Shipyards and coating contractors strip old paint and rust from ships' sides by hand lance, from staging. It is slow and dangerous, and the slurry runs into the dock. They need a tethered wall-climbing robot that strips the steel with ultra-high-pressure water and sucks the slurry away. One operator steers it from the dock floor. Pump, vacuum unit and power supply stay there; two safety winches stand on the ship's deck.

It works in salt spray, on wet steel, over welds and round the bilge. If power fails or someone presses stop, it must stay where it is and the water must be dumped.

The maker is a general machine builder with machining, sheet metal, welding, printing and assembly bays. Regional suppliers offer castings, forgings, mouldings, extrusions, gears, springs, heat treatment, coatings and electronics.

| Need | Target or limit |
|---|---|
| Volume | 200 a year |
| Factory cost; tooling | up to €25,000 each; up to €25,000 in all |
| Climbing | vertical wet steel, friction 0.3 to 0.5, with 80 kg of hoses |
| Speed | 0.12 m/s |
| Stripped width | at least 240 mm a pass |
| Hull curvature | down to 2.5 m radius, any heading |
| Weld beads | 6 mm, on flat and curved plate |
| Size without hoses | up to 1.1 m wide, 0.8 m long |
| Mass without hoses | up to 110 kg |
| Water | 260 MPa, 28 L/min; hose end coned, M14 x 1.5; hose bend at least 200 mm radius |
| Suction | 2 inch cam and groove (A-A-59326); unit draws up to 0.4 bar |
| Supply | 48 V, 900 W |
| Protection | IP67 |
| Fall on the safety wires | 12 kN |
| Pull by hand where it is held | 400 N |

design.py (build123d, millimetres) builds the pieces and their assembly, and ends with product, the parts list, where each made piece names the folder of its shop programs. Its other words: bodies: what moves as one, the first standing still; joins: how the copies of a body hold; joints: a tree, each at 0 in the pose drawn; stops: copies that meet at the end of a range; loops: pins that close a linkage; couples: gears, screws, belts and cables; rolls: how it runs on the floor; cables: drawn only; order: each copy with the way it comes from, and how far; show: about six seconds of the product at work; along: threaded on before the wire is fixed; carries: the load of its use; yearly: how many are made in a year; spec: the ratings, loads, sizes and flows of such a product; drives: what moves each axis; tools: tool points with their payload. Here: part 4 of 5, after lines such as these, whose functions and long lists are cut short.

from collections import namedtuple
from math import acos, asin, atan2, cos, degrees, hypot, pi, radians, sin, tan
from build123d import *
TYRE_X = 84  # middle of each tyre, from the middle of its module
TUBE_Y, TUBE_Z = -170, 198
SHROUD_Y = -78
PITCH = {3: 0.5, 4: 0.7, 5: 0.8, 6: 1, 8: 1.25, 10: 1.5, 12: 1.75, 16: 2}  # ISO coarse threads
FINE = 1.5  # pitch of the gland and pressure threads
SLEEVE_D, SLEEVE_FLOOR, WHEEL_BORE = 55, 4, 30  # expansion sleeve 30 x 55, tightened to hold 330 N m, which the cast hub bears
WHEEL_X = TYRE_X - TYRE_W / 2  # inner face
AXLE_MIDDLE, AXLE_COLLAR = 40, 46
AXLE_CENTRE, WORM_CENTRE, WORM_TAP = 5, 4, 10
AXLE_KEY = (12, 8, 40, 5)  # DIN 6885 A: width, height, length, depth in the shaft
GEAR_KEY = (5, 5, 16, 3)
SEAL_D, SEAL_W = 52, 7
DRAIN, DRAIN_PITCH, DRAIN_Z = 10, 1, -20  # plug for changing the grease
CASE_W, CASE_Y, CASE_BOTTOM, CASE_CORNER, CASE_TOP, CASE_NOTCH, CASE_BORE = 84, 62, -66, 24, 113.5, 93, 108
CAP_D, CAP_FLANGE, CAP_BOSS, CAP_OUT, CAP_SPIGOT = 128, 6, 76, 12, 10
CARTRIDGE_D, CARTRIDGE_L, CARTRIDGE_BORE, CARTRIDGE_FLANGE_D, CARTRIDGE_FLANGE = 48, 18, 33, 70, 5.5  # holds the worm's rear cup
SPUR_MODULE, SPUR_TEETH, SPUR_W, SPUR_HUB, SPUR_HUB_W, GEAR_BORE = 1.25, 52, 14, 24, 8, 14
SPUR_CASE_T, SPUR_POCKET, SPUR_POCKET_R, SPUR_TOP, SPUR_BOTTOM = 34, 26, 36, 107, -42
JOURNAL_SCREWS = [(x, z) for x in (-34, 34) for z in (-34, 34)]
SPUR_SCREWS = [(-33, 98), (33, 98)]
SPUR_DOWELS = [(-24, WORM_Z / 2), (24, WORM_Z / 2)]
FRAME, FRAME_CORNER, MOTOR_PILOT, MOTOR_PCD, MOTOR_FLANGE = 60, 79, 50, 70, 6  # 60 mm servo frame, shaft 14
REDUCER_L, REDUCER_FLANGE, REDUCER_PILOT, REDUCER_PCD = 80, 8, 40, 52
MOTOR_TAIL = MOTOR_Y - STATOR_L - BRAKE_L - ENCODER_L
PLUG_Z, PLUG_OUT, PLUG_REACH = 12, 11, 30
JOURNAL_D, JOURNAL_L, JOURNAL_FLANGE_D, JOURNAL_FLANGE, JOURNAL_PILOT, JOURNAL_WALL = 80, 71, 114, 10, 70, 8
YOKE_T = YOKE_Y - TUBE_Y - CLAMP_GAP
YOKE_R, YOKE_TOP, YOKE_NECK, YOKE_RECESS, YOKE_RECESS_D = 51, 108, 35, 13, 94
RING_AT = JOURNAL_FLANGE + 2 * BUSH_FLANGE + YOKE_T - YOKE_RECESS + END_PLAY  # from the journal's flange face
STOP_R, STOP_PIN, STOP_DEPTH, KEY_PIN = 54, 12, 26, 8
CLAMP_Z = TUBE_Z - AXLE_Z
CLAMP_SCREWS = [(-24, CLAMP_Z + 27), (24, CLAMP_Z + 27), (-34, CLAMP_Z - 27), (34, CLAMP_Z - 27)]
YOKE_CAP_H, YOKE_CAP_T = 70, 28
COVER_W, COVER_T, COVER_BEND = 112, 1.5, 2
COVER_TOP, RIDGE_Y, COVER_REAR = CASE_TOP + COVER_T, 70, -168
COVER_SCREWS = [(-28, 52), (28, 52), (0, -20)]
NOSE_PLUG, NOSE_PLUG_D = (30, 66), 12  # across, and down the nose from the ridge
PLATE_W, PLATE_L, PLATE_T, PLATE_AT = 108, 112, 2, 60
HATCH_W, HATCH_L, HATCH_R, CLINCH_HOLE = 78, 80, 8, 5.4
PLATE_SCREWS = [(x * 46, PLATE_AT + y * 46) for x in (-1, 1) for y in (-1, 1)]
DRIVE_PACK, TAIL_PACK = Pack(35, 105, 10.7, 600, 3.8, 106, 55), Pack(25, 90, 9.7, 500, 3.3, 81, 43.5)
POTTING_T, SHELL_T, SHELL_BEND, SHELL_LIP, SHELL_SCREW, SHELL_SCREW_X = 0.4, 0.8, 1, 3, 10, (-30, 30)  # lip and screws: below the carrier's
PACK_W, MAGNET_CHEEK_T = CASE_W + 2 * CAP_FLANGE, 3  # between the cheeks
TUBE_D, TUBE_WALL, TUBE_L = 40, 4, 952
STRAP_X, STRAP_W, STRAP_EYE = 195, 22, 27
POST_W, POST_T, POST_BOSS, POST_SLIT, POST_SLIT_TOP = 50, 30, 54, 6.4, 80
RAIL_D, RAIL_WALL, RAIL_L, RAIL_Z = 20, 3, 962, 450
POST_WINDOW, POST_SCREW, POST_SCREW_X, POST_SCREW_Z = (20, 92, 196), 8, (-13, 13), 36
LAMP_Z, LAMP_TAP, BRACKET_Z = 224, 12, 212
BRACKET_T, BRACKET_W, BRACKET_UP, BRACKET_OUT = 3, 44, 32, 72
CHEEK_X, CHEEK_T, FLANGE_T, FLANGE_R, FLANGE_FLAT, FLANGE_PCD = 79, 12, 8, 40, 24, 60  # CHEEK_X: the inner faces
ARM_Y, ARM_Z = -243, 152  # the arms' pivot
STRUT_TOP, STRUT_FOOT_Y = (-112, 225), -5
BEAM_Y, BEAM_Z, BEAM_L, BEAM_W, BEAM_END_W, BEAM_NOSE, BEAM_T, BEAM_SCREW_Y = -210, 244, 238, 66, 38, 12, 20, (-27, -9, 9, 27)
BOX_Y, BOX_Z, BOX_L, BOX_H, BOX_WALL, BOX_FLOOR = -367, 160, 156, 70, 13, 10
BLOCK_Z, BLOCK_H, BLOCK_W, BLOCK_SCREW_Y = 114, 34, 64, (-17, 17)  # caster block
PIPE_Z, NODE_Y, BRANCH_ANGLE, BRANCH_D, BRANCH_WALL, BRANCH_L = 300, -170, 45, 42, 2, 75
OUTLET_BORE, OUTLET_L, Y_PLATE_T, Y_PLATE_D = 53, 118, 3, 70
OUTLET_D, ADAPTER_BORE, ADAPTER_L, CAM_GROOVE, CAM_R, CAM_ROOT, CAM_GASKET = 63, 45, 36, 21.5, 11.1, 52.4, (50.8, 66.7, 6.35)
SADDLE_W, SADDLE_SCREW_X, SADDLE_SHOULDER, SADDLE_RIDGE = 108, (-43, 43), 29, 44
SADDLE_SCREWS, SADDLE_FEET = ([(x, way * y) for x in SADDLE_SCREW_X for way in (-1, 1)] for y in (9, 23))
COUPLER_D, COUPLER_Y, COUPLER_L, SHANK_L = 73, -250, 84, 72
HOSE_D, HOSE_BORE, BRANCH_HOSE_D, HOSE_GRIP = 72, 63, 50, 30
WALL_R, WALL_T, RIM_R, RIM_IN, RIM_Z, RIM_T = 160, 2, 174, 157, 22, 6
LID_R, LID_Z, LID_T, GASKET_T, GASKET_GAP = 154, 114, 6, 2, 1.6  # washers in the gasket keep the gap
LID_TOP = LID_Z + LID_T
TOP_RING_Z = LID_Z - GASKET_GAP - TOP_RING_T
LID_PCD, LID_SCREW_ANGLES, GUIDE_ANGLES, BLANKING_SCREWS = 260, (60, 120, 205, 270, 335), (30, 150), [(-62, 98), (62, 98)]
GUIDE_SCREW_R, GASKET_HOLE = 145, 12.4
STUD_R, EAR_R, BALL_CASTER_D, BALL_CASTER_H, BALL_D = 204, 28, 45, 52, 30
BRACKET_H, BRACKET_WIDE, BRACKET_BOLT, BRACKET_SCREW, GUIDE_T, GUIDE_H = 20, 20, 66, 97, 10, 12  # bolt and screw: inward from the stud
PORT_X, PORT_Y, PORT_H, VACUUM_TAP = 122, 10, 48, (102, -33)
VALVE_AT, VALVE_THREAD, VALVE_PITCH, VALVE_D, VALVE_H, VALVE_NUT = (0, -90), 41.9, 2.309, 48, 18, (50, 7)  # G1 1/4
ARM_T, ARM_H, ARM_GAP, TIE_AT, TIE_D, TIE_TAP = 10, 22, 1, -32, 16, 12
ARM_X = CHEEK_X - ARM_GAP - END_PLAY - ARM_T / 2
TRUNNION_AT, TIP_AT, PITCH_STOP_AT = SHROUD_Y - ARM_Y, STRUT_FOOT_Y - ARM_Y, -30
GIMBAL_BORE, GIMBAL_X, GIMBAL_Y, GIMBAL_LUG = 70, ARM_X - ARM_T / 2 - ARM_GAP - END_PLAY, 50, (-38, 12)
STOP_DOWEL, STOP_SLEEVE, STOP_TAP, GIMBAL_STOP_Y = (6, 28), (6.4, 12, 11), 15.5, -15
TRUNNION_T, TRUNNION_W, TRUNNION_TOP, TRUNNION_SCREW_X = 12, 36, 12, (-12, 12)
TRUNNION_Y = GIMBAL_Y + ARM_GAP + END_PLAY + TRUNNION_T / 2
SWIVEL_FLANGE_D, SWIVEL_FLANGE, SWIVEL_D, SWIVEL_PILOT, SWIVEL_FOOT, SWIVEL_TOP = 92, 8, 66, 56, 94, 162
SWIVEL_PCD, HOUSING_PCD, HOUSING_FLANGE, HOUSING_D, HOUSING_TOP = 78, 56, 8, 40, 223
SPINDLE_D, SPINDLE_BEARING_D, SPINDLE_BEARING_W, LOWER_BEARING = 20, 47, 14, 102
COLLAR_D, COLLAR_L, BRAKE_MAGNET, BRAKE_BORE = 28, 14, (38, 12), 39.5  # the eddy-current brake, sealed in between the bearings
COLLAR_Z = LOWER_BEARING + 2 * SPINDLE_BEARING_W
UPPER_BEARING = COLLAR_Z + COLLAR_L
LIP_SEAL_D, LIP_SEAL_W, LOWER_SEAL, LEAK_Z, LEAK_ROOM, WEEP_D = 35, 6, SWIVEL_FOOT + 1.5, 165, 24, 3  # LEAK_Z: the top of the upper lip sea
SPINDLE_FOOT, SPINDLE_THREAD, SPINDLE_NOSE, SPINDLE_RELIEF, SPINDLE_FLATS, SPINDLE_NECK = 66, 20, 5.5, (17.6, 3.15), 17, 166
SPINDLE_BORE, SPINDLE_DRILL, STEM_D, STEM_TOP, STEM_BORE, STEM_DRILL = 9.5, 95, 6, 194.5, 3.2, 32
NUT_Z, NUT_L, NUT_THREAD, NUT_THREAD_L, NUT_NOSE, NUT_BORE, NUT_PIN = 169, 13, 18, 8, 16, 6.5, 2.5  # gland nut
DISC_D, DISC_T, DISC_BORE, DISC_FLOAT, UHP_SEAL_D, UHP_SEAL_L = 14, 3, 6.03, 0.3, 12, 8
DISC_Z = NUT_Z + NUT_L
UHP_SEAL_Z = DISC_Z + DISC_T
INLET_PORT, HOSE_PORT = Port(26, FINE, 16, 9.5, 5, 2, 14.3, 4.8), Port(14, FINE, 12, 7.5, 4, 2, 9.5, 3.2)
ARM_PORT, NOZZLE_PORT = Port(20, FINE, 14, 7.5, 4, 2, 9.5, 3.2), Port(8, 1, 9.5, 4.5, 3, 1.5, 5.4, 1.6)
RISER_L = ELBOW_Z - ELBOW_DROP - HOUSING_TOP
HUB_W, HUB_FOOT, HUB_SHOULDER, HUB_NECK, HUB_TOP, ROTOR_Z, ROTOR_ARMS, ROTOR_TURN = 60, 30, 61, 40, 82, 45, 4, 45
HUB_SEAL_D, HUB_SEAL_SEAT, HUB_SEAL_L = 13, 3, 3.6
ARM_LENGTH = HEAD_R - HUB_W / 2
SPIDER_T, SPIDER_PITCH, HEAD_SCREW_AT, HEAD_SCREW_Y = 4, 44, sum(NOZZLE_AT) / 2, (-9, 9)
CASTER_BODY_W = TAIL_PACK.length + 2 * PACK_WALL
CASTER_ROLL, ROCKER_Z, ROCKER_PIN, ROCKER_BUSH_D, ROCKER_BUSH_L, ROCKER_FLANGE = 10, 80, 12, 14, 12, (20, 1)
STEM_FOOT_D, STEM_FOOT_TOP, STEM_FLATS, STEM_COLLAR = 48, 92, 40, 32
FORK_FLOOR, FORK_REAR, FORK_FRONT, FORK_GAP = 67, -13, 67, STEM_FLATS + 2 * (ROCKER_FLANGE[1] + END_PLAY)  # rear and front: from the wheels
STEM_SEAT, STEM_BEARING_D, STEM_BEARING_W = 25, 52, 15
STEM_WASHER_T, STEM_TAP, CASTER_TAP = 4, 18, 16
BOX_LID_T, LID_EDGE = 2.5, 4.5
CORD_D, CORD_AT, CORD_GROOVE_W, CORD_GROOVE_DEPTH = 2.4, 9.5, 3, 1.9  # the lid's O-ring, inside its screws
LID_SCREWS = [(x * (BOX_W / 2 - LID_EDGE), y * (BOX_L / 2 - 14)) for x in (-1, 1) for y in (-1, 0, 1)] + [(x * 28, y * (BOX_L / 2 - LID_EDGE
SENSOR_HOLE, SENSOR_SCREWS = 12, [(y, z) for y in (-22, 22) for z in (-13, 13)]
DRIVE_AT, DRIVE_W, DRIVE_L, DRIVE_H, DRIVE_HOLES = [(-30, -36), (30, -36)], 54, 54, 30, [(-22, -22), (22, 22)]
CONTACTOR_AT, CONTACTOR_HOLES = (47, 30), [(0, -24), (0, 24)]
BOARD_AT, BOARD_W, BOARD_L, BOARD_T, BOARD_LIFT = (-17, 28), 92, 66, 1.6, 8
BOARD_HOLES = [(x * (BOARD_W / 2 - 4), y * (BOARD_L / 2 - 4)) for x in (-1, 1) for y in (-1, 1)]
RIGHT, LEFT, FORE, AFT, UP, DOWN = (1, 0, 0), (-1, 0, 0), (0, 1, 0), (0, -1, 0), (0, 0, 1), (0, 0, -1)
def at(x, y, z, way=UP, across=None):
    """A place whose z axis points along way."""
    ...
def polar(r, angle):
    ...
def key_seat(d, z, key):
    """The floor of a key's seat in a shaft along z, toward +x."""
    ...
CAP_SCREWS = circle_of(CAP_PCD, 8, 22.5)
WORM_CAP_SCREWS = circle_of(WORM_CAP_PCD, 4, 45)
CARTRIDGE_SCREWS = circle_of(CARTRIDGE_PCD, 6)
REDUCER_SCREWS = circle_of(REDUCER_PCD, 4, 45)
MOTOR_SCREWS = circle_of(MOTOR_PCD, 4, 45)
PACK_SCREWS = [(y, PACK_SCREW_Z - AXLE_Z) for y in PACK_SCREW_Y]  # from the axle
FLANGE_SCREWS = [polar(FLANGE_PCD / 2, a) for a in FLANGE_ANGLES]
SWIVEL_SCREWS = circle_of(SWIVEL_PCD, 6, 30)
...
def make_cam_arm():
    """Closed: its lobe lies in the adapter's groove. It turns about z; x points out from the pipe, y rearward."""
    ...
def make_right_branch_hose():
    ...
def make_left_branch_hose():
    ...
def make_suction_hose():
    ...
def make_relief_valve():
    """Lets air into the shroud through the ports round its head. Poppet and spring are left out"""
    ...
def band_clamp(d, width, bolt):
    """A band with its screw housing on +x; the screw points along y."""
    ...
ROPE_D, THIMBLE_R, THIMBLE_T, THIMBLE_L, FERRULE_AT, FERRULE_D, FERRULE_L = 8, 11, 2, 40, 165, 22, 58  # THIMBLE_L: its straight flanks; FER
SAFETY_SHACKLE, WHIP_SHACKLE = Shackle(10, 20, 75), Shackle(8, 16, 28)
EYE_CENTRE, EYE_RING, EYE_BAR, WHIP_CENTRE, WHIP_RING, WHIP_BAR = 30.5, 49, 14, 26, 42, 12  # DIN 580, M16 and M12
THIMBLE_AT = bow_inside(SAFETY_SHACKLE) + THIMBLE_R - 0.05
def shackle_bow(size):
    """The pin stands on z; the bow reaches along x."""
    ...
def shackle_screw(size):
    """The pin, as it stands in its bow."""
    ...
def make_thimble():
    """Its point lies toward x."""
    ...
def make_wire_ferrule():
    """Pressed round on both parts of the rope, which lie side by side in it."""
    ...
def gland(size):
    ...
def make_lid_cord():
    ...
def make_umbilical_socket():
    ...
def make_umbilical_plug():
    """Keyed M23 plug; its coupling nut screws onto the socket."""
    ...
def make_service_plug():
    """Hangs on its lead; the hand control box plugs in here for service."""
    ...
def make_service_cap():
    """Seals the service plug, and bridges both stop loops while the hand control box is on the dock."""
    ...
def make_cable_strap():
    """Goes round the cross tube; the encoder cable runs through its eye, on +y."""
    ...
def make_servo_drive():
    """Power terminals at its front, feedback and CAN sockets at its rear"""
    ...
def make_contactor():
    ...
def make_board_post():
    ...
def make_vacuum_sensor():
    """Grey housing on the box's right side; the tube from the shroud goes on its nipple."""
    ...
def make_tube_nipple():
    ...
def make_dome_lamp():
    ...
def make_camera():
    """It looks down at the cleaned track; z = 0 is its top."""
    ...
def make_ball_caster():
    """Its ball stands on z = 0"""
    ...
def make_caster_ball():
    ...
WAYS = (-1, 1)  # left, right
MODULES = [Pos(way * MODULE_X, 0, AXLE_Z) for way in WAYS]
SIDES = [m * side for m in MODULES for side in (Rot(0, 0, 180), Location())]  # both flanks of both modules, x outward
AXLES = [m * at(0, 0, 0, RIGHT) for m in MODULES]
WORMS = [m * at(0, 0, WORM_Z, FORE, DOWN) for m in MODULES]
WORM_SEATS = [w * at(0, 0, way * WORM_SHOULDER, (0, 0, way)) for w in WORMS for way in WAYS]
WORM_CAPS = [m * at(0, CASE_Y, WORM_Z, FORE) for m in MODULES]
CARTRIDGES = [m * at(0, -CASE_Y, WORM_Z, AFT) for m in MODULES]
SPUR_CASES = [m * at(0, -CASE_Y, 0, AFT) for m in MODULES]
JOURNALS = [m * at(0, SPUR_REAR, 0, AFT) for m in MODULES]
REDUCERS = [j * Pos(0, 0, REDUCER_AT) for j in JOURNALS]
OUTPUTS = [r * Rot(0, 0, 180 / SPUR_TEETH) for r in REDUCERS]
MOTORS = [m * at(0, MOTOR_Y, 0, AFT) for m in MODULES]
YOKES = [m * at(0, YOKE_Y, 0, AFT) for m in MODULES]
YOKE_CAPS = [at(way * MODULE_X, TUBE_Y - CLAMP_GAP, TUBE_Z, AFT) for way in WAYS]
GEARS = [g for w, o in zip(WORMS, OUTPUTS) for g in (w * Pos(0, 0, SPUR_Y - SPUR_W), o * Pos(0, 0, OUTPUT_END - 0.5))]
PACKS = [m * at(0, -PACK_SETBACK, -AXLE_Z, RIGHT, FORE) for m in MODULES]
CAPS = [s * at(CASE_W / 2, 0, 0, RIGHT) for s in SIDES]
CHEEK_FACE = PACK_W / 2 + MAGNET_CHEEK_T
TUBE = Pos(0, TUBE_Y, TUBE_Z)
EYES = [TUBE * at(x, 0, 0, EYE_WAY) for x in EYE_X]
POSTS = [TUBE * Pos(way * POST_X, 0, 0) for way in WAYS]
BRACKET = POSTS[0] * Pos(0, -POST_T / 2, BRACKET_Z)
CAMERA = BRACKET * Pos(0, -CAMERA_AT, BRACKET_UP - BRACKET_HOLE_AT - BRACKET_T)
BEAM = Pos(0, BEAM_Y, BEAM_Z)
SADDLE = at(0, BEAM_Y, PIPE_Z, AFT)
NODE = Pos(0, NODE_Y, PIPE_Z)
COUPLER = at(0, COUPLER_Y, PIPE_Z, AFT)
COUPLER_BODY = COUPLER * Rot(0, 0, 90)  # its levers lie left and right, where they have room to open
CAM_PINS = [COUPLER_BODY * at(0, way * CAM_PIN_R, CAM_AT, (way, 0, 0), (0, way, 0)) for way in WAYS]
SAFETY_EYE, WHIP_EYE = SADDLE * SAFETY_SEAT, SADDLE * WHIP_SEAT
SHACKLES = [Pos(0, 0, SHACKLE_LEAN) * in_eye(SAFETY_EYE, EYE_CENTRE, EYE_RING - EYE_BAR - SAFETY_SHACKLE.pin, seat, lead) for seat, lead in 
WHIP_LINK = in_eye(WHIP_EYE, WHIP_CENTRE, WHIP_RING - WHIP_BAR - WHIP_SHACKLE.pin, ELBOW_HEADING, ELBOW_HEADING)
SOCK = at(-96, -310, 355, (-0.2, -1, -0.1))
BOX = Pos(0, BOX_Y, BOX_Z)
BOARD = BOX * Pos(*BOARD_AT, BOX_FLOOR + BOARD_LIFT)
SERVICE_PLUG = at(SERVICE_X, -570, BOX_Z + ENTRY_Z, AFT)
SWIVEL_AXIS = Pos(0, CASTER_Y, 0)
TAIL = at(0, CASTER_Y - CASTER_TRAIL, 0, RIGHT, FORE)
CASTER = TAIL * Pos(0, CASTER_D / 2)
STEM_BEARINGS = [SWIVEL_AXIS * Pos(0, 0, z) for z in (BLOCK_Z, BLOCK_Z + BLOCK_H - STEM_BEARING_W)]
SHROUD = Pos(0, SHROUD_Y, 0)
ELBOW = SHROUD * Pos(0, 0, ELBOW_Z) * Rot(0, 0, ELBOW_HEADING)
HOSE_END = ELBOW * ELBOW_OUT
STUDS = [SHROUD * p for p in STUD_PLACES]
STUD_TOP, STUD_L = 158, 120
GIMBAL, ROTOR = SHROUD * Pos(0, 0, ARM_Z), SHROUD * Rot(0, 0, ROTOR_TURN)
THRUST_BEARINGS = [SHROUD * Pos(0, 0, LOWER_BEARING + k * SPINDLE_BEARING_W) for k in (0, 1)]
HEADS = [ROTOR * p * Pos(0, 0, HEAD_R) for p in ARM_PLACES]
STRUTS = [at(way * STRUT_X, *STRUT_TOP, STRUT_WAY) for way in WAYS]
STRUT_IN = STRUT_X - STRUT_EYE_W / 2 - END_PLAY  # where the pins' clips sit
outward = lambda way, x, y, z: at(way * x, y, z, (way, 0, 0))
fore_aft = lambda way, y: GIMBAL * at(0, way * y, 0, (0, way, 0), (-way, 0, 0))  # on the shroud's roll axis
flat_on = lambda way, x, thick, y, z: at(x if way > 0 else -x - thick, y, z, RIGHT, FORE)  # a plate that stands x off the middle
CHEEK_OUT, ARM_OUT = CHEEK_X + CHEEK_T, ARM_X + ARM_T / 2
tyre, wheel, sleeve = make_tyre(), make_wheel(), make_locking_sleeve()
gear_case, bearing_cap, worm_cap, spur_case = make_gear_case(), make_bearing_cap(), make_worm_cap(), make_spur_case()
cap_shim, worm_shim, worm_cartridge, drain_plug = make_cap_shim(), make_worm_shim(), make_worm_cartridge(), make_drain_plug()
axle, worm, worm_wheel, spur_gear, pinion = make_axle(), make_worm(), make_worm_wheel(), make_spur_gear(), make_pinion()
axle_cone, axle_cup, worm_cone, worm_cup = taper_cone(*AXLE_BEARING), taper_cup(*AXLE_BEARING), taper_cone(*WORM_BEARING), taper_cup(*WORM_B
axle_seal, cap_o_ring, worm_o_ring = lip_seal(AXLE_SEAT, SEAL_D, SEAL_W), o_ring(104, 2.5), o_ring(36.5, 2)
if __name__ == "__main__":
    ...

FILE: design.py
    axle_key, gear_key, gear_washer = parallel_key(AXLE_KEY), parallel_key(GEAR_KEY), ring(5.3, 20, 1.5)
    reducer_case, reducer_output, reducer_sun = make_reducer_case(), make_reducer_output(), make_reducer_sun()
    stator, rotor, brake, encoder, motor_plug = make_motor_stator(), make_motor_rotor(), make_motor_brake(), make_motor_encoder(), make_motor_plug()
    journal, roll_bush, roll_yoke, yoke_cap, retaining_ring = make_journal(), make_roll_bush(), make_roll_yoke(), make_yoke_cap(), make_retaining_ring()
    magnet_cheek, magnet_yoke, magnet_shell = make_magnet_cheek(), make_magnet_yoke(), make_magnet_shell()
    magnet, tail_magnet, pack_potting = magnet_block(DRIVE_PACK), magnet_block(TAIL_PACK), potting(DRIVE_PACK)
    tube_flange, frame_cheek, y_branch, cam_arm = make_tube_flange(), make_frame_cheek(), make_y_branch(), make_cam_arm()
    lifting_eye, shackle, shackle_pin, thimble, ferrule = eye_bolt(8, 55, 20, 18, 28, 8), shackle_bow(SAFETY_SHACKLE), shackle_screw(SAFETY_SHACKLE), make_thimble(), make_wire_ferrule()
    tube_plug, rail_plug = ribbed_plug(TUBE_D, TUBE_WALL, 12), ribbed_plug(RAIL_D, RAIL_WALL, 12)
    gasket_washer, stop_sleeve, skirt_ring = ring(6.4, 12, GASKET_GAP), ring(*STOP_SLEEVE), make_skirt_ring()
    cover, clinch_nut = make_cover(), round_part((2, -2), (3.95, -2, 0.3), (3.95, 0), (CLINCH_HOLE / 2, 0), (CLINCH_HOLE / 2, 1.4), (2, 1.4))
    cable_strap, branch_clamp = make_cable_strap(), band_clamp(BRANCH_HOSE_D, 10, 30)
    servo_drive, board_post, gland_12, gland_16 = make_servo_drive(), make_board_post(), gland(12), gland(16)
    stem_inner, stem_outer, caster_wheel, large_washer = ring(STEM_SEAT, 35, STEM_BEARING_W, 0.6), ring(35.1, STEM_BEARING_D, STEM_BEARING_W, 0.6), make_caster_wheel(), ring(8.4, 26, 2)
    spindle_inner, spindle_outer = ring(SPINDLE_D, 28.6, SPINDLE_BEARING_W, 0.6), ring(28.7, SPINDLE_BEARING_D, SPINDLE_BEARING_W, 0.6)
    shroud_arm, trunnion_block, port_spigot, stud_bracket, lid_guide = make_shroud_arm(), make_trunnion_block(), make_port_spigot(), make_stud_bracket(), make_lid_guide()
    pivot_bush, rocker_bush = flanged_bush(10, PIVOT_BUSH_D, 10, 18, ARM_GAP), flanged_bush(ROCKER_PIN, ROCKER_BUSH_D, ROCKER_BUSH_L, *ROCKER_FLANGE)
    strut_cylinder, strut_rod, strut_clip = make_strut_cylinder(), make_strut_rod(), e_clip()
    top_pin, foot_pin, strut_spacer = clevis_pin(CHEEK_OUT - STRUT_IN), clevis_pin(ARM_OUT - STRUT_IN), ring(8.2, 14, ARM_T + ARM_GAP)
    ball_caster, caster_ball, height_stud, stud_nut = make_ball_caster(), make_caster_ball(), stud(10, STUD_L), nut(10, 16, 8.4)
    rotor_arm, nozzle_head, nozzle, spindle_seal = pressure_nipple(ARM_PORT, ARM_LENGTH, 22), make_nozzle_head(), make_nozzle(), lip_seal(SPINDLE_D, LIP_SEAL_D, LIP_SEAL_W)
    cap = {s: cap_screw(*s) for s in ((3, 6), (3, 8), (4, 12), (5, 12), (5, 14), (5, 16), (5, 20), (6, 16), (6, 20), (6, 25), (6, 35), (6, 40), (6, 50),
                                      (8, 16), (8, 20), (8, 25), (8, 30), (8, 45), (10, 40), (10, 55))}
    button = {s: button_screw(*s) for s in ((4, 8), (4, 10), (5, 10), (5, 12), (5, 14), (5, 20), (5, 25), (5, 30), (6, 16), (8, 20))}
    sunk_4, sunk_5, pivot_screw, trunnion_screw = countersunk_screw(4, 16), countersunk_screw(5, 25), shoulder_screw(10, 16), shoulder_screw(10, 12)
    dowel_4, dowel_5, dowel_6, key_dowel, stop_dowel, eye_nut = dowel(4, 12), dowel(5, 22), dowel(*STOP_DOWEL), dowel(KEY_PIN, 16), dowel(STOP_PIN, 32), nut(8, 13, 6.8, 2.4)

    assembly = Compound(children=[
        # frame
        TUBE * make_cross_tube(),  # Cross tube-1
        *[flat_on(way, CHEEK_X - FLANGE_T, FLANGE_T, TUBE_Y, TUBE_Z) * tube_flange for way in WAYS],  # Tube flange
        *[flat_on(way, CHEEK_X, CHEEK_T, TUBE_Y, TUBE_Z) * frame_cheek for way in WAYS],  # Frame cheek
        *[TUBE * outward(way, CHEEK_OUT, y, z) * cap[8, 20] for way in WAYS for y, z in FLANGE_SCREWS],  # Cheek screw

        *[e * Pos(0, 0, TUBE_D / 2) * Rot(0, 0, turn) * lifting_eye for e, turn in zip(EYES, (0, 90, 90, 0))],  # Lifting eye
        *[e * at(0, 0, -TUBE_D / 2, DOWN) * eye_nut for e in EYES],  # Eye nut
        *[TUBE * at(way * STRAP_X, 0, 0, RIGHT) * cable_strap for way in WAYS],  # Cable strap
        POSTS[0] * make_left_post(),  # Left post-1
        POSTS[1] * make_right_post(),  # Right post-1
        *[p * at(x, POST_T / 2, POST_SCREW_Z, FORE) * cap[POST_SCREW, 30] for p in POSTS for x in POST_SCREW_X],  # Post screw
        *[TUBE * outward(way, TUBE_L / 2, 0, 0) * tube_plug for way in WAYS],  # Tube plug
        Pos(0, TUBE_Y, RAIL_Z) * make_rail(),  # Rail-1
        *[Pos(x, TUBE_Y, RAIL_Z + RAIL_D / 2) * button[5, 30] for x in RAIL_SCREW_X],  # Rail screw
        *[outward(way, RAIL_L / 2, TUBE_Y, RAIL_Z) * rail_plug for way in WAYS],  # Rail plug
        POSTS[0] * at(0, POST_T / 2, LAMP_Z, FORE) * make_dome_lamp(),  # Dome lamp-1
        BRACKET * make_camera_bracket(),  # Camera bracket-1
        *[BRACKET * at(x, -BRACKET_T, 0, AFT) * button[5, 12] for x in POST_SCREW_X],  # Bracket screw
        CAMERA * make_camera(),  # Camera-1
        *[CAMERA * Pos(x, 0, BRACKET_T) * button[4, 8] for x in CAMERA_SCREW_X],  # Camera screw
        BEAM * make_beam(),  # Beam-1
        *[BEAM * Pos(x, y, BEAM_T) * cap[6, 35] for x, y in BEAM_SCREWS],  # Beam screw
        SADDLE * make_saddle(),  # Saddle-1
        SADDLE * make_saddle_cap(),  # Saddle cap-1
        *[Pos(x, BEAM_Y + y, PIPE_Z + SADDLE_SHOULDER) * cap[10, 55] for x, y in SADDLE_SCREWS],  # Saddle screw
        *[BEAM * at(x, y, 0, DOWN) * cap[10, 40] for x, y in SADDLE_FEET],  # Saddle foot screw
        SAFETY_EYE * eye_bolt(16, 27, 35, EYE_CENTRE, EYE_RING, EYE_BAR),  # Safety eye-1
        *[s * shackle for s in SHACKLES],  # Shackle
        *[s * shackle_pin for s in SHACKLES],  # Shackle pin
        *[s * Pos(THIMBLE_AT, 0) * thimble for s in SHACKLES],  # Thimble
        *[s * at(FERRULE_AT, 0, 0, RIGHT) * ferrule for s in SHACKLES],  # Wire ferrule
        WHIP_EYE * eye_bolt(12, 20.5, 30, WHIP_CENTRE, WHIP_RING, WHIP_BAR),  # Whip eye-1
        WHIP_LINK * shackle_bow(WHIP_SHACKLE),  # Whip shackle-1
        WHIP_LINK * shackle_screw(WHIP_SHACKLE),  # Whip shackle pin-1
        SOCK * make_whip_sock(),  # Whip sock-1
        # suction pipework
        *[NODE * Rot(0, 0, 90 - way * BRANCH_ANGLE) * y_branch for way in WAYS],  # Y branch
        NODE * at(0, 0, 0, AFT) * make_y_plate(),  # Y plate-1
        NODE * at(0, -Y_PLATE_T, 0, AFT) * make_y_outlet(),  # Y outlet-1
        COUPLER_BODY * make_coupler(),  # Hose coupler-1
        COUPLER * Pos(0, 0, COUPLER_SEAT - CAM_GASKET[2]) * ring(*CAM_GASKET),  # Coupler gasket-1
        *[p * cam_arm for p in CAM_PINS],  # Cam arm
        *[p * Pos(0, 0, -11) * dowel_5 for p in CAM_PINS],  # Cam pin
        make_suction_hose(),  # Suction hose-1
        COUPLER * Pos(0, 0, COUPLER_L + 4) * Rot(0, 0, 50) * Rot(180, 0, 0) * Pos(0, 0, -24) * band_clamp(HOSE_D, 24, 85),  # Bolt clamp-1
        COUPLER * Pos(0, 0, COUPLER_L + 44) * Rot(0, 0, 90) * band_clamp(HOSE_D, 20, 40),  # Band clamp-1
        make_left_branch_hose(),  # Left branch hose-1
        make_right_branch_hose(),  # Right branch hose-1
        *[SHROUD * Pos(x, y, LID_TOP + PORT_H - 16) * Rot(0, 0, -90) * branch_clamp for x, y in PORTS],  # Port clamp
        *[NODE * Rot(0, 0, 90 - way * BRANCH_ANGLE) * at(BRANCH_L - 16, 0, 0, RIGHT, DOWN) * branch_clamp for way in WAYS],  # Branch clamp
        # tail box
        BOX * make_tail_box(),  # Tail box-1
        *[outward(way, CHEEK_OUT, y, z) * cap[5, 20] for way in WAYS for y, z in BOX_SCREWS],  # Box screw
        BOX * Pos(0, 0, BOX_H - CORD_GROOVE_DEPTH / 2) * make_lid_cord(),  # Box O-ring-1
        BOX * Pos(0, 0, BOX_H) * make_box_lid(),  # Box lid-1
        *[BOX * Pos(x, y, BOX_H + BOX_LID_T) * button[4, 10] for x, y in LID_SCREWS],  # Box lid screw
        *[BOX * Pos(x, y, BOX_FLOOR) * servo_drive for x, y in DRIVE_AT],  # Servo drive
        BOX * Pos(*CONTACTOR_AT, BOX_FLOOR) * make_contactor(),  # Contactor-1
        *[BOX * Pos(x, y, BOX_FLOOR + 4) * cap[3, 8] for x, y in DRIVE_SCREWS + CONTACTOR_SCREWS],  # Floor screw
        *[BOX * Pos(x, y, BOX_FLOOR) * board_post for x, y in BOARD_POSTS],  # Board post
        BOARD * make_interface_board(),  # Interface board-1
        *[BOARD * Pos(x, y, BOARD_T) * cap[3, 6] for x, y in BOARD_HOLES],  # Board screw
        *[BOX * place * gland_16 for place, size in box_entries() if size == 16],  # Large gland
        *[BOX * place * gland_12 for place, size in box_entries() if size == 12],  # Small gland
        BOX * box_entries()[-1][0] * make_umbilical_socket(),  # Umbilical socket-1
        BOX * box_entries()[-1][0] * make_umbilical_plug(),  # Umbilical plug-1
        BOX * SENSOR * make_vacuum_sensor(),  # Vacuum sensor-1
        BOX * SENSOR * Pos(0, 0, 0.75) * o_ring(18, 2),  # Sensor O-ring-1
        *[BOX * SENSOR * Pos(x, y, 5) * cap[4, 12] for x, y in SENSOR_SCREWS],  # Sensor screw
        SERVICE_PLUG * make_service_plug(),  # Service plug-1
        SERVICE_PLUG * make_service_cap(),  # Service cap-1
        # caster
        SWIVEL_AXIS * Pos(0, 0, BLOCK_Z) * make_caster_block(),  # Caster block-1
        *[outward(way, CHEEK_OUT, y, z) * cap[8, 25] for way in WAYS for y, z in BLOCK_SCREWS],  # Block screw
        *[b * stem_outer for b in STEM_BEARINGS],  # Stem bearing outer
        *[b * stem_inner for b in STEM_BEARINGS],  # Stem bearing inner
        SWIVEL_AXIS * Pos(0, 0, BLOCK_Z + STEM_BEARING_W) * make_stem_spacer(),  # Stem spacer-1
        SWIVEL_AXIS * make_caster_stem(),  # Caster stem-1
        *[SWIVEL_AXIS * at(0, way * STEM_FLATS / 2, ROCKER_Z, (0, -way, 0)) * rocker_bush for way in WAYS],  # Rocker bush
        TAIL * at(FORK_FRONT, ROCKER_Z, 0, LEFT) * shoulder_screw(ROCKER_PIN, FORK_FRONT - FORK_REAR),  # Rocker pin-1
        TAIL * at(FORK_FRONT, ROCKER_Z, 0, RIGHT) * nut(10, 16, 8.4, 3),  # Rocker nut-1
        SWIVEL_AXIS * Pos(0, 0, BLOCK_Z + BLOCK_H) * ring(8.4, STEM_COLLAR, STEM_WASHER_T),  # Stem washer-1
        SWIVEL_AXIS * Pos(0, 0, BLOCK_Z + BLOCK_H + STEM_WASHER_T) * button[8, 20],  # Stem screw-1
        TAIL * make_caster_body(),  # Caster body-1
        *[TAIL * p * tail_magnet for p in magnet_places(TAIL_PACK)],  # Tail magnet
        TAIL * potting(TAIL_PACK),  # Tail potting-1
        TAIL * make_caster_shell(),  # Caster shell-1
        *[TAIL * s * button[4, 8] for s in shell_screws(TAIL_PACK, SHELL_T)],  # Caster shell screw
        CASTER * make_caster_axle(),  # Caster axle-1
        *[CASTER * at(0, 0, way * (CASTER_BODY_W / 2 + 0.25), (0, 0, way)) * caster_wheel for way in WAYS],  # Caster wheel
        *[CASTER * at(0, 0, way * CASTER_AXLE_END, (0, 0, way)) * large_washer for way in WAYS],  # Caster washer
        *[CASTER * at(0, 0, way * (CASTER_AXLE_END + 2), (0, 0, way)) * cap[8, 16] for way in WAYS],  # Caster screw
        # drive modules
        *[m * gear_case for m in MODULES],  # Gear case
        *[m * at(0, CASE_Y, DRAIN_Z, FORE) * drain_plug for m in MODULES],  # Drain plug
        *[c * cap_shim for c in CAPS],  # Cap shim
        *[c * bearing_cap for c in CAPS],  # Bearing cap
        *[c * Pos(0, 0, CAP_GROOVE[1] + CAP_GROOVE[2] / 2) * cap_o_ring for c in CAPS],  # Cap O-ring
        *[c * Pos(0, 0, CAP_OUT - 2 - SEAL_W) * axle_seal for c in CAPS],  # Axle seal
        *[c * Pos(0, 0, CAP_IN) * axle_cup for c in CAPS],  # Axle bearing cup
        *[c * Pos(0, 0, CAP_IN) * axle_cone for c in CAPS],  # Axle bearing cone
        *[m * flat_on(way, PACK_W / 2, MAGNET_CHEEK_T, 0, 0) * magnet_cheek for m in MODULES for way in WAYS],  # Magnet cheek
        *[s * at(CHEEK_FACE, y, z, RIGHT) * button[5, 20] for s in SIDES for y, z in CAP_SCREWS],  # Cap screw
        *[a * axle for a in AXLES],  # Axle
        *[a * Location(key_seat(AXLE_MIDDLE, AXLE_KEY_AT, AXLE_KEY)) * axle_key for a in AXLES],  # Axle key
        *[a * worm_wheel for a in AXLES],  # Worm wheel
        *[s * at(WHEEL_X, 0, 0, RIGHT) * wheel for s in SIDES],  # Wheel
        *[m * at(way * TYRE_X, 0, 0, RIGHT) * tyre for m in MODULES for way in WAYS],  # Tyre
        *[s * at(WHEEL_X + SLEEVE_FLOOR, 0, 0, RIGHT) * sleeve for s in SIDES],  # Locking sleeve
        *[w * worm for w in WORMS],  # Worm
        *[s * worm_cup for s in WORM_SEATS],  # Worm bearing cup
        *[s * worm_cone for s in WORM_SEATS],  # Worm bearing cone
        *[c * worm_shim for c in WORM_CAPS],  # Worm shim
        *[c * worm_cap for c in WORM_CAPS],  # Worm cap
        *[c * Pos(0, 0, WORM_CAP_GROOVE[1] + WORM_CAP_GROOVE[2] / 2) * worm_o_ring for c in WORM_CAPS],  # Worm cap O-ring
        *[c * Pos(x, y, CAP_FLANGE) * cap[5, 16] for c in WORM_CAPS for x, y in WORM_CAP_SCREWS],  # Worm cap screw
        *[c * worm_cartridge for c in CARTRIDGES],  # Worm cartridge
        *[c * Pos(x, y, CARTRIDGE_FLANGE) * sunk_4 for c in CARTRIDGES for x, y in CARTRIDGE_SCREWS],  # Cartridge screw
        *[w * Location(key_seat(GEAR_BORE, WORM_KEY_AT, GEAR_KEY)) * gear_key for w in WORMS],  # Gear key
        *[g * spur_gear for g in GEARS[::2]],  # Spur gear
        *[g * pinion for g in GEARS[1::2]],  # Pinion
        *[g * at(0, 0, 0, DOWN) * gear_washer for g in GEARS],  # Gear washer
        *[g * at(0, 0, -1.5, DOWN) * button[5, 10] for g in GEARS],  # Gear screw
        *[s * spur_case for s in SPUR_CASES],  # Spur case
        *[s * Pos(x, y, -6) * dowel_4 for s in SPUR_CASES for x, y in SPUR_DOWELS],  # Spur dowel
        *[s * Pos(x, y, SPUR_CASE_T - 6) * cap[6, 40] for s in SPUR_CASES for x, y in SPUR_SCREWS],  # Spur case screw
        *[j * journal for j in JOURNALS],  # Journal
        *[j * Pos(x, y, JOURNAL_FLANGE - 6) * cap[6, 50] for j in JOURNALS for x, y in JOURNAL_SCREWS],  # Journal screw
        *[r * reducer_case for r in REDUCERS],  # Reducer case
        *[o * reducer_output for o in OUTPUTS],  # Reducer output
        *[r * reducer_sun for r in REDUCERS],  # Reducer sun
        *[j * at(x, y, -JOURNAL_WALL, DOWN) * sunk_5 for j in JOURNALS for x, y in REDUCER_SCREWS],  # Reducer screw
        *[m * stator for m in MOTORS],  # Motor stator
        *[m * rotor for m in MOTORS],  # Motor rotor
        *[m * brake for m in MOTORS],  # Motor brake
        *[m * encoder for m in MOTORS],  # Motor encoder
        *[m * Pos(x, y, MOTOR_FLANGE) * cap[4, 12] for m in MOTORS for x, y in MOTOR_SCREWS],  # Motor screw
        *[m * at(0, MOTOR_TAIL, z, AFT, (-way, 0, 0)) * motor_plug for m, way in zip(MODULES, WAYS) for z in (-PLUG_Z, PLUG_Z)],  # Motor plug
        *[y * roll_yoke for y in YOKES],  # Roll yoke
        *[y * b * roll_bush for y in YOKES for b in (Location(), at(0, 0, YOKE_T - YOKE_RECESS, DOWN))],  # Roll bush
        *[y * Pos(0, STOP_R, -8) * stop_dowel for y in YOKES],  # Roll stop
        *[j * Pos(0, 0, RING_AT) * retaining_ring for j in JOURNALS],  # Retaining ring
        *[c * yoke_cap for c in YOKE_CAPS],  # Yoke cap
        *[c * Pos(0, 0, YOKE_CAP_T - 16) * key_dowel for c in YOKE_CAPS],  # Yoke key
        *[c * Pos(x, y - CLAMP_Z, YOKE_CAP_T) * cap[8, 45] for c in YOKE_CAPS for x, y in CLAMP_SCREWS],  # Yoke screw
        *[p * magnet_yoke for p in PACKS],  # Magnet yoke
        *[p * place * magnet for p in PACKS for place in magnet_places(DRIVE_PACK)],  # Magnet
        *[p * pack_potting for p in PACKS],  # Pack potting
        *[p * magnet_shell for p in PACKS],  # Magnet shell
        *[p * s * button[4, 8] for p in PACKS for s in shell_screws(DRIVE_PACK, SHELL_T)],  # Shell screw
        *[m * outward(way, CHEEK_FACE, y, z) * button[6, 16] for m in MODULES for way in WAYS for y, z in PACK_SCREWS],  # Pack screw
        *[m * cover for m in MODULES],  # Cover
        *[m * NOSE * Pos(x, y, -COVER_T) * clinch_nut for m in MODULES for x, y in PLATE_SCREWS],  # Clinch nut
        MODULES[0] * NOSE * make_left_nose_plate(),  # Left nose plate-1
        MODULES[1] * NOSE * make_right_nose_plate(),  # Right nose plate-1
        *[m * NOSE * Pos(x, y, PLATE_T) * button[4, 8] for m in MODULES for x, y in PLATE_SCREWS],  # Nose screw
        MODULES[0] * NOSE * Pos(*NOSE_PLUG, PLATE_T) * round_part((0, -4.5), (6.5, -4.5, 1), (6.5, -PLATE_T), (6, -PLATE_T), (6, 0), (9, 0), (9, 2, 1.2), (0, 2)),  # Nose grommet-1
        *[m * Pos(x, y, COVER_TOP) * button[5, 10] for m in MODULES for x, y in COVER_SCREWS],  # Cover screw
        # shroud suspension
        *[flat_on(way, ARM_X - ARM_T / 2, ARM_T, ARM_Y, ARM_Z) * shroud_arm for way in WAYS],  # Shroud arm
        at(0, ARM_Y + TIE_AT, ARM_Z, RIGHT) * make_arm_tie(),  # Arm tie-1
        *[outward(way, ARM_OUT, ARM_Y + TIE_AT, ARM_Z) * cap[6, 20] for way in WAYS],  # Tie screw
        *[outward(way, CHEEK_X, ARM_Y, ARM_Z) * pivot_bush for way in WAYS],  # Pivot bush
        *[outward(way, ARM_OUT, ARM_Y, ARM_Z) * pivot_screw for way in WAYS],  # Pivot screw
        *[outward(way, ARM_OUT - ARM_T, SHROUD_Y, ARM_Z) * pivot_bush for way in WAYS],  # Trunnion bush
        *[outward(way, GIMBAL_X, SHROUD_Y, ARM_Z) * trunnion_screw for way in WAYS],  # Trunnion screw
        GIMBAL * make_gimbal_ring(),  # Gimbal ring-1
        *[outward(way, ARM_OUT - STOP_DOWEL[1], SHROUD_Y + PITCH_STOP_AT, ARM_Z) * dowel_6 for way in WAYS],  # Pitch stop
        *[GIMBAL * at(x, y, -ARM_H / 2, DOWN) * stop_sleeve for x, y in GIMBAL_STOPS],  # Stop sleeve
        *[GIMBAL * at(x, y, -ARM_H / 2 - STOP_SLEEVE[2], DOWN) * cap[6, 25] for x, y in GIMBAL_STOPS],  # Gimbal stop
        *[fore_aft(way, GIMBAL_Y) * pivot_screw for way in WAYS],  # Gimbal screw
        *[fore_aft(way, TRUNNION_Y - TRUNNION_T / 2) * pivot_bush for way in WAYS],  # Gimbal bush
        *[fore_aft(way, TRUNNION_Y) * trunnion_block for way in WAYS],  # Trunnion block
        *[SHROUD * at(x, y, LID_Z, DOWN) * cap[6, 16] for x, y in TRUNNION_SCREWS],  # Trunnion block screw
        *[s * strut_cylinder for s in STRUTS],  # Strut cylinder
        *[s * strut_rod for s in STRUTS],  # Strut rod
        *[outward(way, CHEEK_OUT, *STRUT_TOP) * top_pin for way in WAYS],  # Strut top pin
        *[outward(way, ARM_OUT - ARM_T, *STRUT_TOP) * strut_spacer for way in WAYS],  # Strut spacer
        *[outward(way, STRUT_IN - 0.72, *STRUT_TOP) * strut_clip for way in WAYS],  # Top clip
        *[outward(way, ARM_OUT, STRUT_FOOT_Y, ARM_Z) * foot_pin for way in WAYS],  # Strut foot pin
        *[outward(way, STRUT_IN - 0.72, STRUT_FOOT_Y, ARM_Z) * Rot(0, 0, 180) * strut_clip for way in WAYS],  # Foot clip
        # shroud
        SHROUD * Pos(0, 0, RIM_Z) * make_shroud_rim(),  # Shroud rim-1
        SHROUD * Pos(0, 0, RIM_Z + RIM_T) * make_shroud_wall(),  # Shroud wall-1
        SHROUD * Pos(0, 0, TOP_RING_Z) * make_top_ring(),  # Top ring-1
        SHROUD * Pos(0, 0, LID_Z - (GASKET_T + GASKET_GAP) / 2) * make_lid_gasket(),  # Lid gasket-1
        *[SHROUD * Pos(x, y, LID_Z - GASKET_GAP) * gasket_washer for x, y in RING_SCREWS + RING_BOLTS],  # Gasket washer
        SHROUD * Pos(0, 0, LID_Z) * make_shroud_lid(),  # Shroud lid-1
        *[SHROUD * Pos(x, y, LID_Z) * port_spigot for x, y in PORTS],  # Port spigot
        *[SHROUD * Pos(*polar(LID_PCD / 2, a), LID_TOP) * button[5, 14] for a in LID_SCREW_ANGLES],  # Lid screw
        *[SHROUD * Pos(x, y, LID_TOP) * button[5, 10] for x, y in BLANKING_SCREWS],  # Blanking screw
        SHROUD * Pos(*VACUUM_TAP, LID_TOP) * make_tube_nipple(),  # Tube nipple-1
        SHROUD * Pos(*VALVE_AT, LID_TOP) * make_relief_valve(),  # Relief valve-1
        SHROUD * at(*VALVE_AT, LID_Z, DOWN) * nut(VALVE_THREAD, *VALVE_NUT),  # Valve nut-1
        *[SHROUD * Rot(0, 0, a) * at(0, 0, LID_TOP, AFT) * lid_guide for a in GUIDE_ANGLES],  # Lid guide
        *[SHROUD * Pos(*polar(r, a), LID_TOP + GUIDE_H) * button[5, 25] for a in GUIDE_ANGLES for r in (LID_PCD / 2, GUIDE_SCREW_R)],  # Guide screw
        *[s * Pos(0, 0, LID_TOP) * stud_bracket for s in STUDS],  # Stud bracket
        *[SHROUD * Pos(x, y, LID_TOP + BRACKET_H) * cap[6, 35] for x, y in RING_BOLTS],  # Outer bracket screw

        *[SHROUD * Pos(x, y, LID_TOP + BRACKET_H) * button[5, 25] for x, y in BRACKET_SCREWS],  # Inner bracket screw
        *[s * ball_caster for s in STUDS],  # Ball caster
        *[s * Pos(0, 0, BALL_D / 2) * caster_ball for s in STUDS],  # Caster ball
        *[s * Pos(0, 0, STUD_TOP) * height_stud for s in STUDS],  # Height stud
        *[s * Pos(0, 0, z) * stud_nut for s in STUDS for z in (BALL_CASTER_H, LID_TOP - 8.4, LID_TOP + BRACKET_H)],  # Stud nut
        SHROUD * make_skirt(),  # Skirt-1
        *[SHROUD * Pos(0, 0, SKIRT_RING_Z) * Rot(0, 0, turn) * skirt_ring for turn in (0, 180)],  # Skirt ring
        *[SHROUD * Pos(x, y, RIM_Z + RIM_T) * button[5, 12] for x, y in SKIRT_HOLES],  # Skirt screw
        # swivel and rotor
        SHROUD * make_swivel_body(),  # Swivel body-1
        *[SHROUD * Pos(x, y, LID_TOP + SWIVEL_FLANGE) * cap[5, 14] for x, y in SWIVEL_SCREWS],  # Swivel screw
        *[SHROUD * place * spindle_seal for place in (at(0, 0, LOWER_SEAL), at(0, 0, LEAK_Z, DOWN))],  # Spindle seal
        *[b * spindle_outer for b in THRUST_BEARINGS],  # Thrust bearing outer
        *[b * spindle_inner for b in THRUST_BEARINGS],  # Thrust bearing inner
        SHROUD * Pos(0, 0, COLLAR_Z) * make_brake_ring(),  # Brake ring-1
        SHROUD * Pos(0, 0, COLLAR_Z + (COLLAR_L - BRAKE_MAGNET[1]) / 2) * ring(COLLAR_D + 0.1, *BRAKE_MAGNET, 0.3),  # Brake magnet-1
        SHROUD * Pos(0, 0, UPPER_BEARING) * spindle_outer,  # Spindle bearing outer-1
        SHROUD * Pos(0, 0, UPPER_BEARING) * spindle_inner,  # Spindle bearing inner-1
        SHROUD * make_spindle(),  # Spindle-1
        SHROUD * make_seal_housing(),  # Seal housing-1
        SHROUD * Pos(0, 0, UHP_SEAL_Z) * ring(STEM_D, UHP_SEAL_D, UHP_SEAL_L, 0.5),  # Pressure seal-1
        SHROUD * Pos(0, 0, DISC_Z) * make_backup_disc(),  # Backup disc-1
        SHROUD * Pos(0, 0, NUT_Z) * make_gland_nut(),  # Gland nut-1
        *[SHROUD * Pos(x, y, SWIVEL_TOP + HOUSING_FLANGE) * cap[5, 16] for x, y in HOUSING_SCREWS],  # Housing screw
        SHROUD * INLET * pressure_nipple(INLET_PORT, RISER_L, 30),  # Inlet riser-1
        ELBOW * make_inlet_elbow(),  # Inlet elbow-1
        HOSE_END * make_hose_end(),  # Hose end-1
        ROTOR * make_rotor_hub(),  # Rotor hub-1
        ROTOR * Pos(0, 0, SPINDLE_FOOT - (HUB_SEAL_SEAT + HUB_SEAL_L) / 2) * ring(SPINDLE_BORE + 0.5, HUB_SEAL_D, HUB_SEAL_L, 0.3),  # Hub seal-1
        *[ROTOR * p * Pos(0, 0, HUB_W / 2) * rotor_arm for p in ARM_PLACES],  # Rotor arm
        *[h * nozzle_head for h in HEADS],  # Nozzle head
        *[h * seat * nozzle for h in HEADS for seat in NOZZLE_SEATS],  # Nozzle
        ROTOR * Pos(0, 0, HUB_SHOULDER) * make_rotor_spider(),  # Rotor spider-1
        *[ROTOR * Pos(x, y, HUB_SHOULDER + SPIDER_T) * cap[5, 12] for x, y in SPIDER_SCREWS],  # Spider screw
        *[h * s * Pos(0, 0, SPIDER_T) * cap[5, 12] for h in HEADS for s in HEAD_SCREWS],  # Head screw
    ])


# ================================================================ the product
ALU, SS304, SS316, POM = "aluminium 6061-T6", "stainless steel 304", "stainless steel 316", "acetal (POM)"
PRESSURE_STEEL, PRESSURE_HRC = "stainless steel 420", 36
BRIGHT, ANODISED = "stainless steel", "aluminium"


def made(material, finish, *names, **more):
    return {n: {"folder": n.lower().replace(" ", "_"), "material": material, "finish": finish, **more} for n in names}


def bought(what, *names, **more):
    return {n: {"bought": what, **more} for n in names}


def fastener(what, *names, **more):
    return bought(what, *names, finish=BRIGHT, material=SS316, **more)


def thread(male, d, start, end, pitch=None):
    return {"male": male, "d": d, "pitch": pitch or PITCH[d], "from": list(start), "to": list(end)}


def axial(male, d, z0, z1, pitch=None, spots=((0, 0),)):
    return [thread(male, d, (x, y, z0), (x, y, z1), pitch) for x, y in spots]


def gland_thread(port, z, way):
    return axial(True, port.size, z - 2 * way, z + way * (port.depth - 2.5), port.pitch)


def shackle_thread(male, size):
    return axial(male, size.pin, (2 if male else 0) - size.gap / 2, -size.gap / 2 - size.pin)


def copies(name, count, first=1):
    return [f"{name}-{k}" for k in range(first, first + count)]


def of(side, name, count=1):
    """The copies of a piece on the left (0) or the right (1), where each side has count of them."""
    return copies(name, count, side * count + 1)


def single(*names):
    return [f"{n}-1" for n in names]


SIDE_NAMES = ("left", "right")
MOTOR = "AC servo motor 60 mm frame 48 V 400 W 3000 rpm 1.27 N m, IP67, with 24 V brake and absolute encoder"
REDUCER = "planetary gearbox 60 mm frame 8:1"
WORM_SET = "of a matched worm gear set, 65 mm centres, 40:1, 250 N m"
STRUT = "stainless gas spring 8/19, 40 mm stroke, 450 N, with eyes"  # the pair presses with 640 to 730 N, against 340 N of jets and 180 N of weight
BALL_UNIT = "stainless ball transfer unit with wiper and drain, 30 mm ball, 2500 N, M10"
CAM_COUPLER = "cam and groove coupler 2 inch, 63 mm hose shank"

pieces = {
    **made("rubber NR", "#3a3a3e rubber", "Tyre"),
    **made("rubber EPDM", "black rubber", "Lid gasket"),
    **made("aluminium A356", "#e6e4d8 paint", "Wheel"),
    **made("aluminium 5052-H32", "#4c4d4a paint", "Cover"),
    **made("aluminium 5052-H32", "#f2f2f0 paint", "Left nose plate", "Right nose plate"),
    **made(SS304, BRIGHT, "Camera bracket", "Cap shim", "Worm shim"),
    **made(SS304, "#8a8d8a paint", "Box lid"),
    **made(ALU, ANODISED, "Gear case", "Bearing cap", "Worm cap", "Worm cartridge", "Spur case", "Left post", "Right post", "Frame cheek", "Beam", "Saddle", "Saddle cap", "Tail box", "Caster block",
           "Shroud arm", "Arm tie", "Gimbal ring", "Trunnion block", "Lid guide", "Journal", "Magnet yoke", "Caster body"),
    **made(ALU, "black anodised aluminium", "Roll yoke", "Yoke cap", "Stud bracket"),
    **made(SS316, BRIGHT, "Cross tube", "Tube flange", "Rail", "Magnet cheek", "Magnet shell", "Y branch", "Y plate", "Y outlet", "Caster stem", "Stem spacer", "Caster shell",
           "Caster axle", "Shroud wall", "Shroud rim", "Top ring", "Shroud lid", "Port spigot", "Skirt ring", "Swivel body", "Rotor spider"),
    **made(PRESSURE_STEEL, BRIGHT, "Nozzle head"),
    **made(PRESSURE_STEEL, BRIGHT, "Seal housing", threads=axial(False, NUT_THREAD, NUT_Z, DISC_Z - 2 * FINE, FINE)),
    **made(PRESSURE_STEEL, BRIGHT, "Gland nut", threads=axial(True, NUT_THREAD, 0, NUT_THREAD_L, FINE)),
    **made(PRESSURE_STEEL, BRIGHT, "Rotor hub", threads=axial(False, SPINDLE_THREAD, HUB_TOP, SPINDLE_FOOT + 2 * FINE, FINE)),
    **made("stainless steel 420", BRIGHT, "Axle"),
    **made(PRESSURE_STEEL, BRIGHT, "Spindle", threads=axial(True, SPINDLE_THREAD, THREAD_FROM, THREAD_TO, FINE)),
    **made("case-hardening steel 16MnCr5", "steel", "Spur gear", "Pinion"),
    **made("phosphor bronze", "bronze", "Backup disc"),
    **made("copper", "copper", "Brake ring"),
    **made(POM, "white plastic", "Roll bush"),
    **made(POM, "black plastic", "Caster wheel"),
    **made("FR4", "green", "Interface board"),
    # drive train
    **bought(MOTOR, "Motor stator", finish="black paint", grams=850),
    **bought(MOTOR, "Motor rotor", finish="steel", grams=380),
    **bought(MOTOR, "Motor brake", finish="black paint", grams=360),
    **bought(MOTOR, "Motor encoder", finish=ANODISED, grams=110),
    **bought(REDUCER, "Reducer case", finish=ANODISED, grams=560, threads=axial(False, 5, 0, 10, spots=REDUCER_SCREWS) + axial(False, 4, REDUCER_L, REDUCER_L - REDUCER_FLANGE, spots=MOTOR_SCREWS)),
    **bought(REDUCER, "Reducer output", finish="steel", grams=330, threads=axial(False, 5, OUTPUT_END, OUTPUT_END + 12)),
    **bought(REDUCER, "Reducer sun", finish="steel", grams=90),
    **bought(f"hardened and ground worm {WORM_SET}", "Worm", finish="steel", material="case-hardening steel 16MnCr5", threads=axial(False, 5, WORM_END, WORM_END + WORM_TAP)),
    **bought(f"throated wheel in centrifugally cast CuSn12Ni, {WORM_SET}", "Worm wheel", finish="bronze", material="phosphor bronze"),
    **fastener("taper plug DIN 906 M10 x 1", "Drain plug", threads=axial(True, DRAIN, 0, -8, DRAIN_PITCH)),
    **bought("keyed right-angle motor plug, push-lock, IP67, 20 A", "Motor plug", finish="black plastic", grams=30),
    **bought("tapered roller bearing 32007, 35 x 62 x 18", "Axle bearing cone", "Axle bearing cup", finish="steel", material="bearing steel 100Cr6"),
    **bought("tapered roller bearing 30203, 17 x 40 x 13.25", "Worm bearing cone", "Worm bearing cup", finish="steel", material="bearing steel 100Cr6"),
    **bought("double-lip shaft seal 35 x 52 x 7 NBR", "Axle seal", finish="black rubber", material="rubber NBR"),
    **bought("ORING 104x2.5", "Cap O-ring", material="rubber NBR"),
    **bought("ORING 36.5x2", "Worm cap O-ring", material="rubber NBR"),
    **bought("parallel key DIN 6885 A 12 x 8 x 40", "Axle key", finish="steel", material="steel C45"),
    **bought("parallel key DIN 6885 A 5 x 5 x 16", "Gear key", finish="steel", material="steel C45"),
    **fastener("expansion sleeve (keyless locking clamp) 30 x 55 x 28, 550 N m", "Locking sleeve"),
    **fastener("spiral retaining ring (circlip) for an 80 mm shaft, 2.4 thick", "Retaining ring", flexible=True),
    **bought("neodymium block magnet N52, 35 x 35 x 105, +-0.1, edges broken 0.5, magnetised across, north face marked, nickel plated", "Magnet", finish="nickel", grams=960),
    **bought("neodymium block magnet N52, 25 x 25 x 90, +-0.1, edges broken 0.5, magnetised across, north face marked, nickel plated", "Tail magnet", finish="nickel", grams=420),
    **bought("two-part marine epoxy potting resin", "Pack potting", finish="black plastic", grams=45),
    **bought("two-part marine epoxy potting resin", "Tail potting", finish="black plastic", grams=25),
    **bought("blanking grommet for a 12 mm hole", "Nose grommet", finish="#6a6a6a rubber", material="rubber EPDM"),
    # caster, suspension, swivel
    **bought("sealed stainless angular contact ball bearing 7205, matched for back to back, 25 x 52 x 15", "Stem bearing inner", "Stem bearing outer", finish=BRIGHT, material="stainless steel 420"),
    **bought("BEARING 6204", "Spindle bearing inner", "Spindle bearing outer", finish="steel", material="bearing steel 100Cr6"),
    **bought("angular contact ball bearing 7204, matched for tandem, 20 x 47 x 14", "Thrust bearing inner", "Thrust bearing outer", finish="steel", material="bearing steel 100Cr6"),
    **bought("double-lip shaft seal 20 x 35 x 6 NBR", "Spindle seal", finish="black rubber", material="rubber NBR"),
    **bought("rotary pressure seal 6 x 12 x 8, UHMW-PE, 380 MPa", "Pressure seal", finish="white plastic", material="HDPE"),  # drawn as fitted, without the spring in its lips
    **bought("static pressure seal 10 x 13 x 3.6, polyurethane, 380 MPa", "Hub seal", finish="red rubber", material="TPU"),
    **bought("flanged polymer bush 10 x 12 x 10", "Pivot bush", "Trunnion bush", "Gimbal bush", finish="dark grey plastic", material=POM),
    **bought("flanged polymer bush 12 x 14 x 12", "Rocker bush", finish="dark grey plastic", material=POM),
    **bought(STRUT, "Strut cylinder", finish=BRIGHT, grams=100),
    **bought(STRUT, "Strut rod", finish="chrome", grams=50),
    **bought(BALL_UNIT, "Ball caster", finish=BRIGHT, material=SS316, threads=axial(False, 10, BALL_CASTER_H, BALL_CASTER_H - 17)),
    **bought(BALL_UNIT, "Caster ball", finish="chrome", material="stainless steel 420"),
    **bought("neodymium ring magnet N42SH, 8 poles outside, 38 x 28 x 12", "Brake magnet", finish="nickel", grams=46),
    **fastener("pressure nipple 3/8 inch, coned, with M20 x 1.5 glands, 400 MPa", "Rotor arm", threads=gland_thread(ARM_PORT, 0, -1) + gland_thread(ARM_PORT, ARM_LENGTH, 1)),
    **fastener("pressure nipple 9/16 x 6 inch, coned, with M26 x 1.5 anti-vibration glands, 400 MPa", "Inlet riser", threads=gland_thread(INLET_PORT, 0, -1) + gland_thread(INLET_PORT, RISER_L, 1)),
    **fastener("pressure elbow, coned, M26 x 1.5 to M14 x 1.5, 400 MPa", "Inlet elbow",
               threads=[thread(False, port.size, p.position, (p * Pos(0, 0, -port.depth)).position, FINE) for p, port in ((ELBOW_IN, INLET_PORT), (ELBOW_OUT, HOSE_PORT))]),
    **fastener("pressure hose end fitting DN5, coned, M14 x 1.5, 300 MPa", "Hose end", threads=gland_thread(HOSE_PORT, 0, -1)),
    **fastener("plaited wire hose grip (whip check) 30 to 40 mm, one eye, 24 kN", "Whip sock"),
    **fastener("sapphire nozzle 0.4 mm, coned, M8 x 1, 300 MPa", "Nozzle", threads=axial(True, NOZZLE_PORT.size, 1, -NOZZLE_THREAD_L, NOZZLE_PORT.pitch)),
    # suction
    **bought("strip brush ring 313, flanged stainless back, 0.4 mm nylon bristles 40 long with a rubber leaf, flared 30 degrees", "Skirt", finish="black plastic", grams=430),
    **fastener("vacuum relief valve G1 1/4, set to 0.12 bar", "Relief valve", grams=190, threads=axial(True, VALVE_THREAD, 0, -16, VALVE_PITCH)),
    **fastener("pipe back nut G1 1/4", "Valve nut", threads=axial(False, VALVE_THREAD, 0, VALVE_NUT[1], VALVE_PITCH)),
    **fastener(CAM_COUPLER, "Hose coupler", grams=750),
    **fastener(CAM_COUPLER, "Cam arm", "Cam pin"),
    **bought("gasket for a 2 inch cam and groove coupler", "Coupler gasket", finish="black rubber", material="rubber EPDM"),
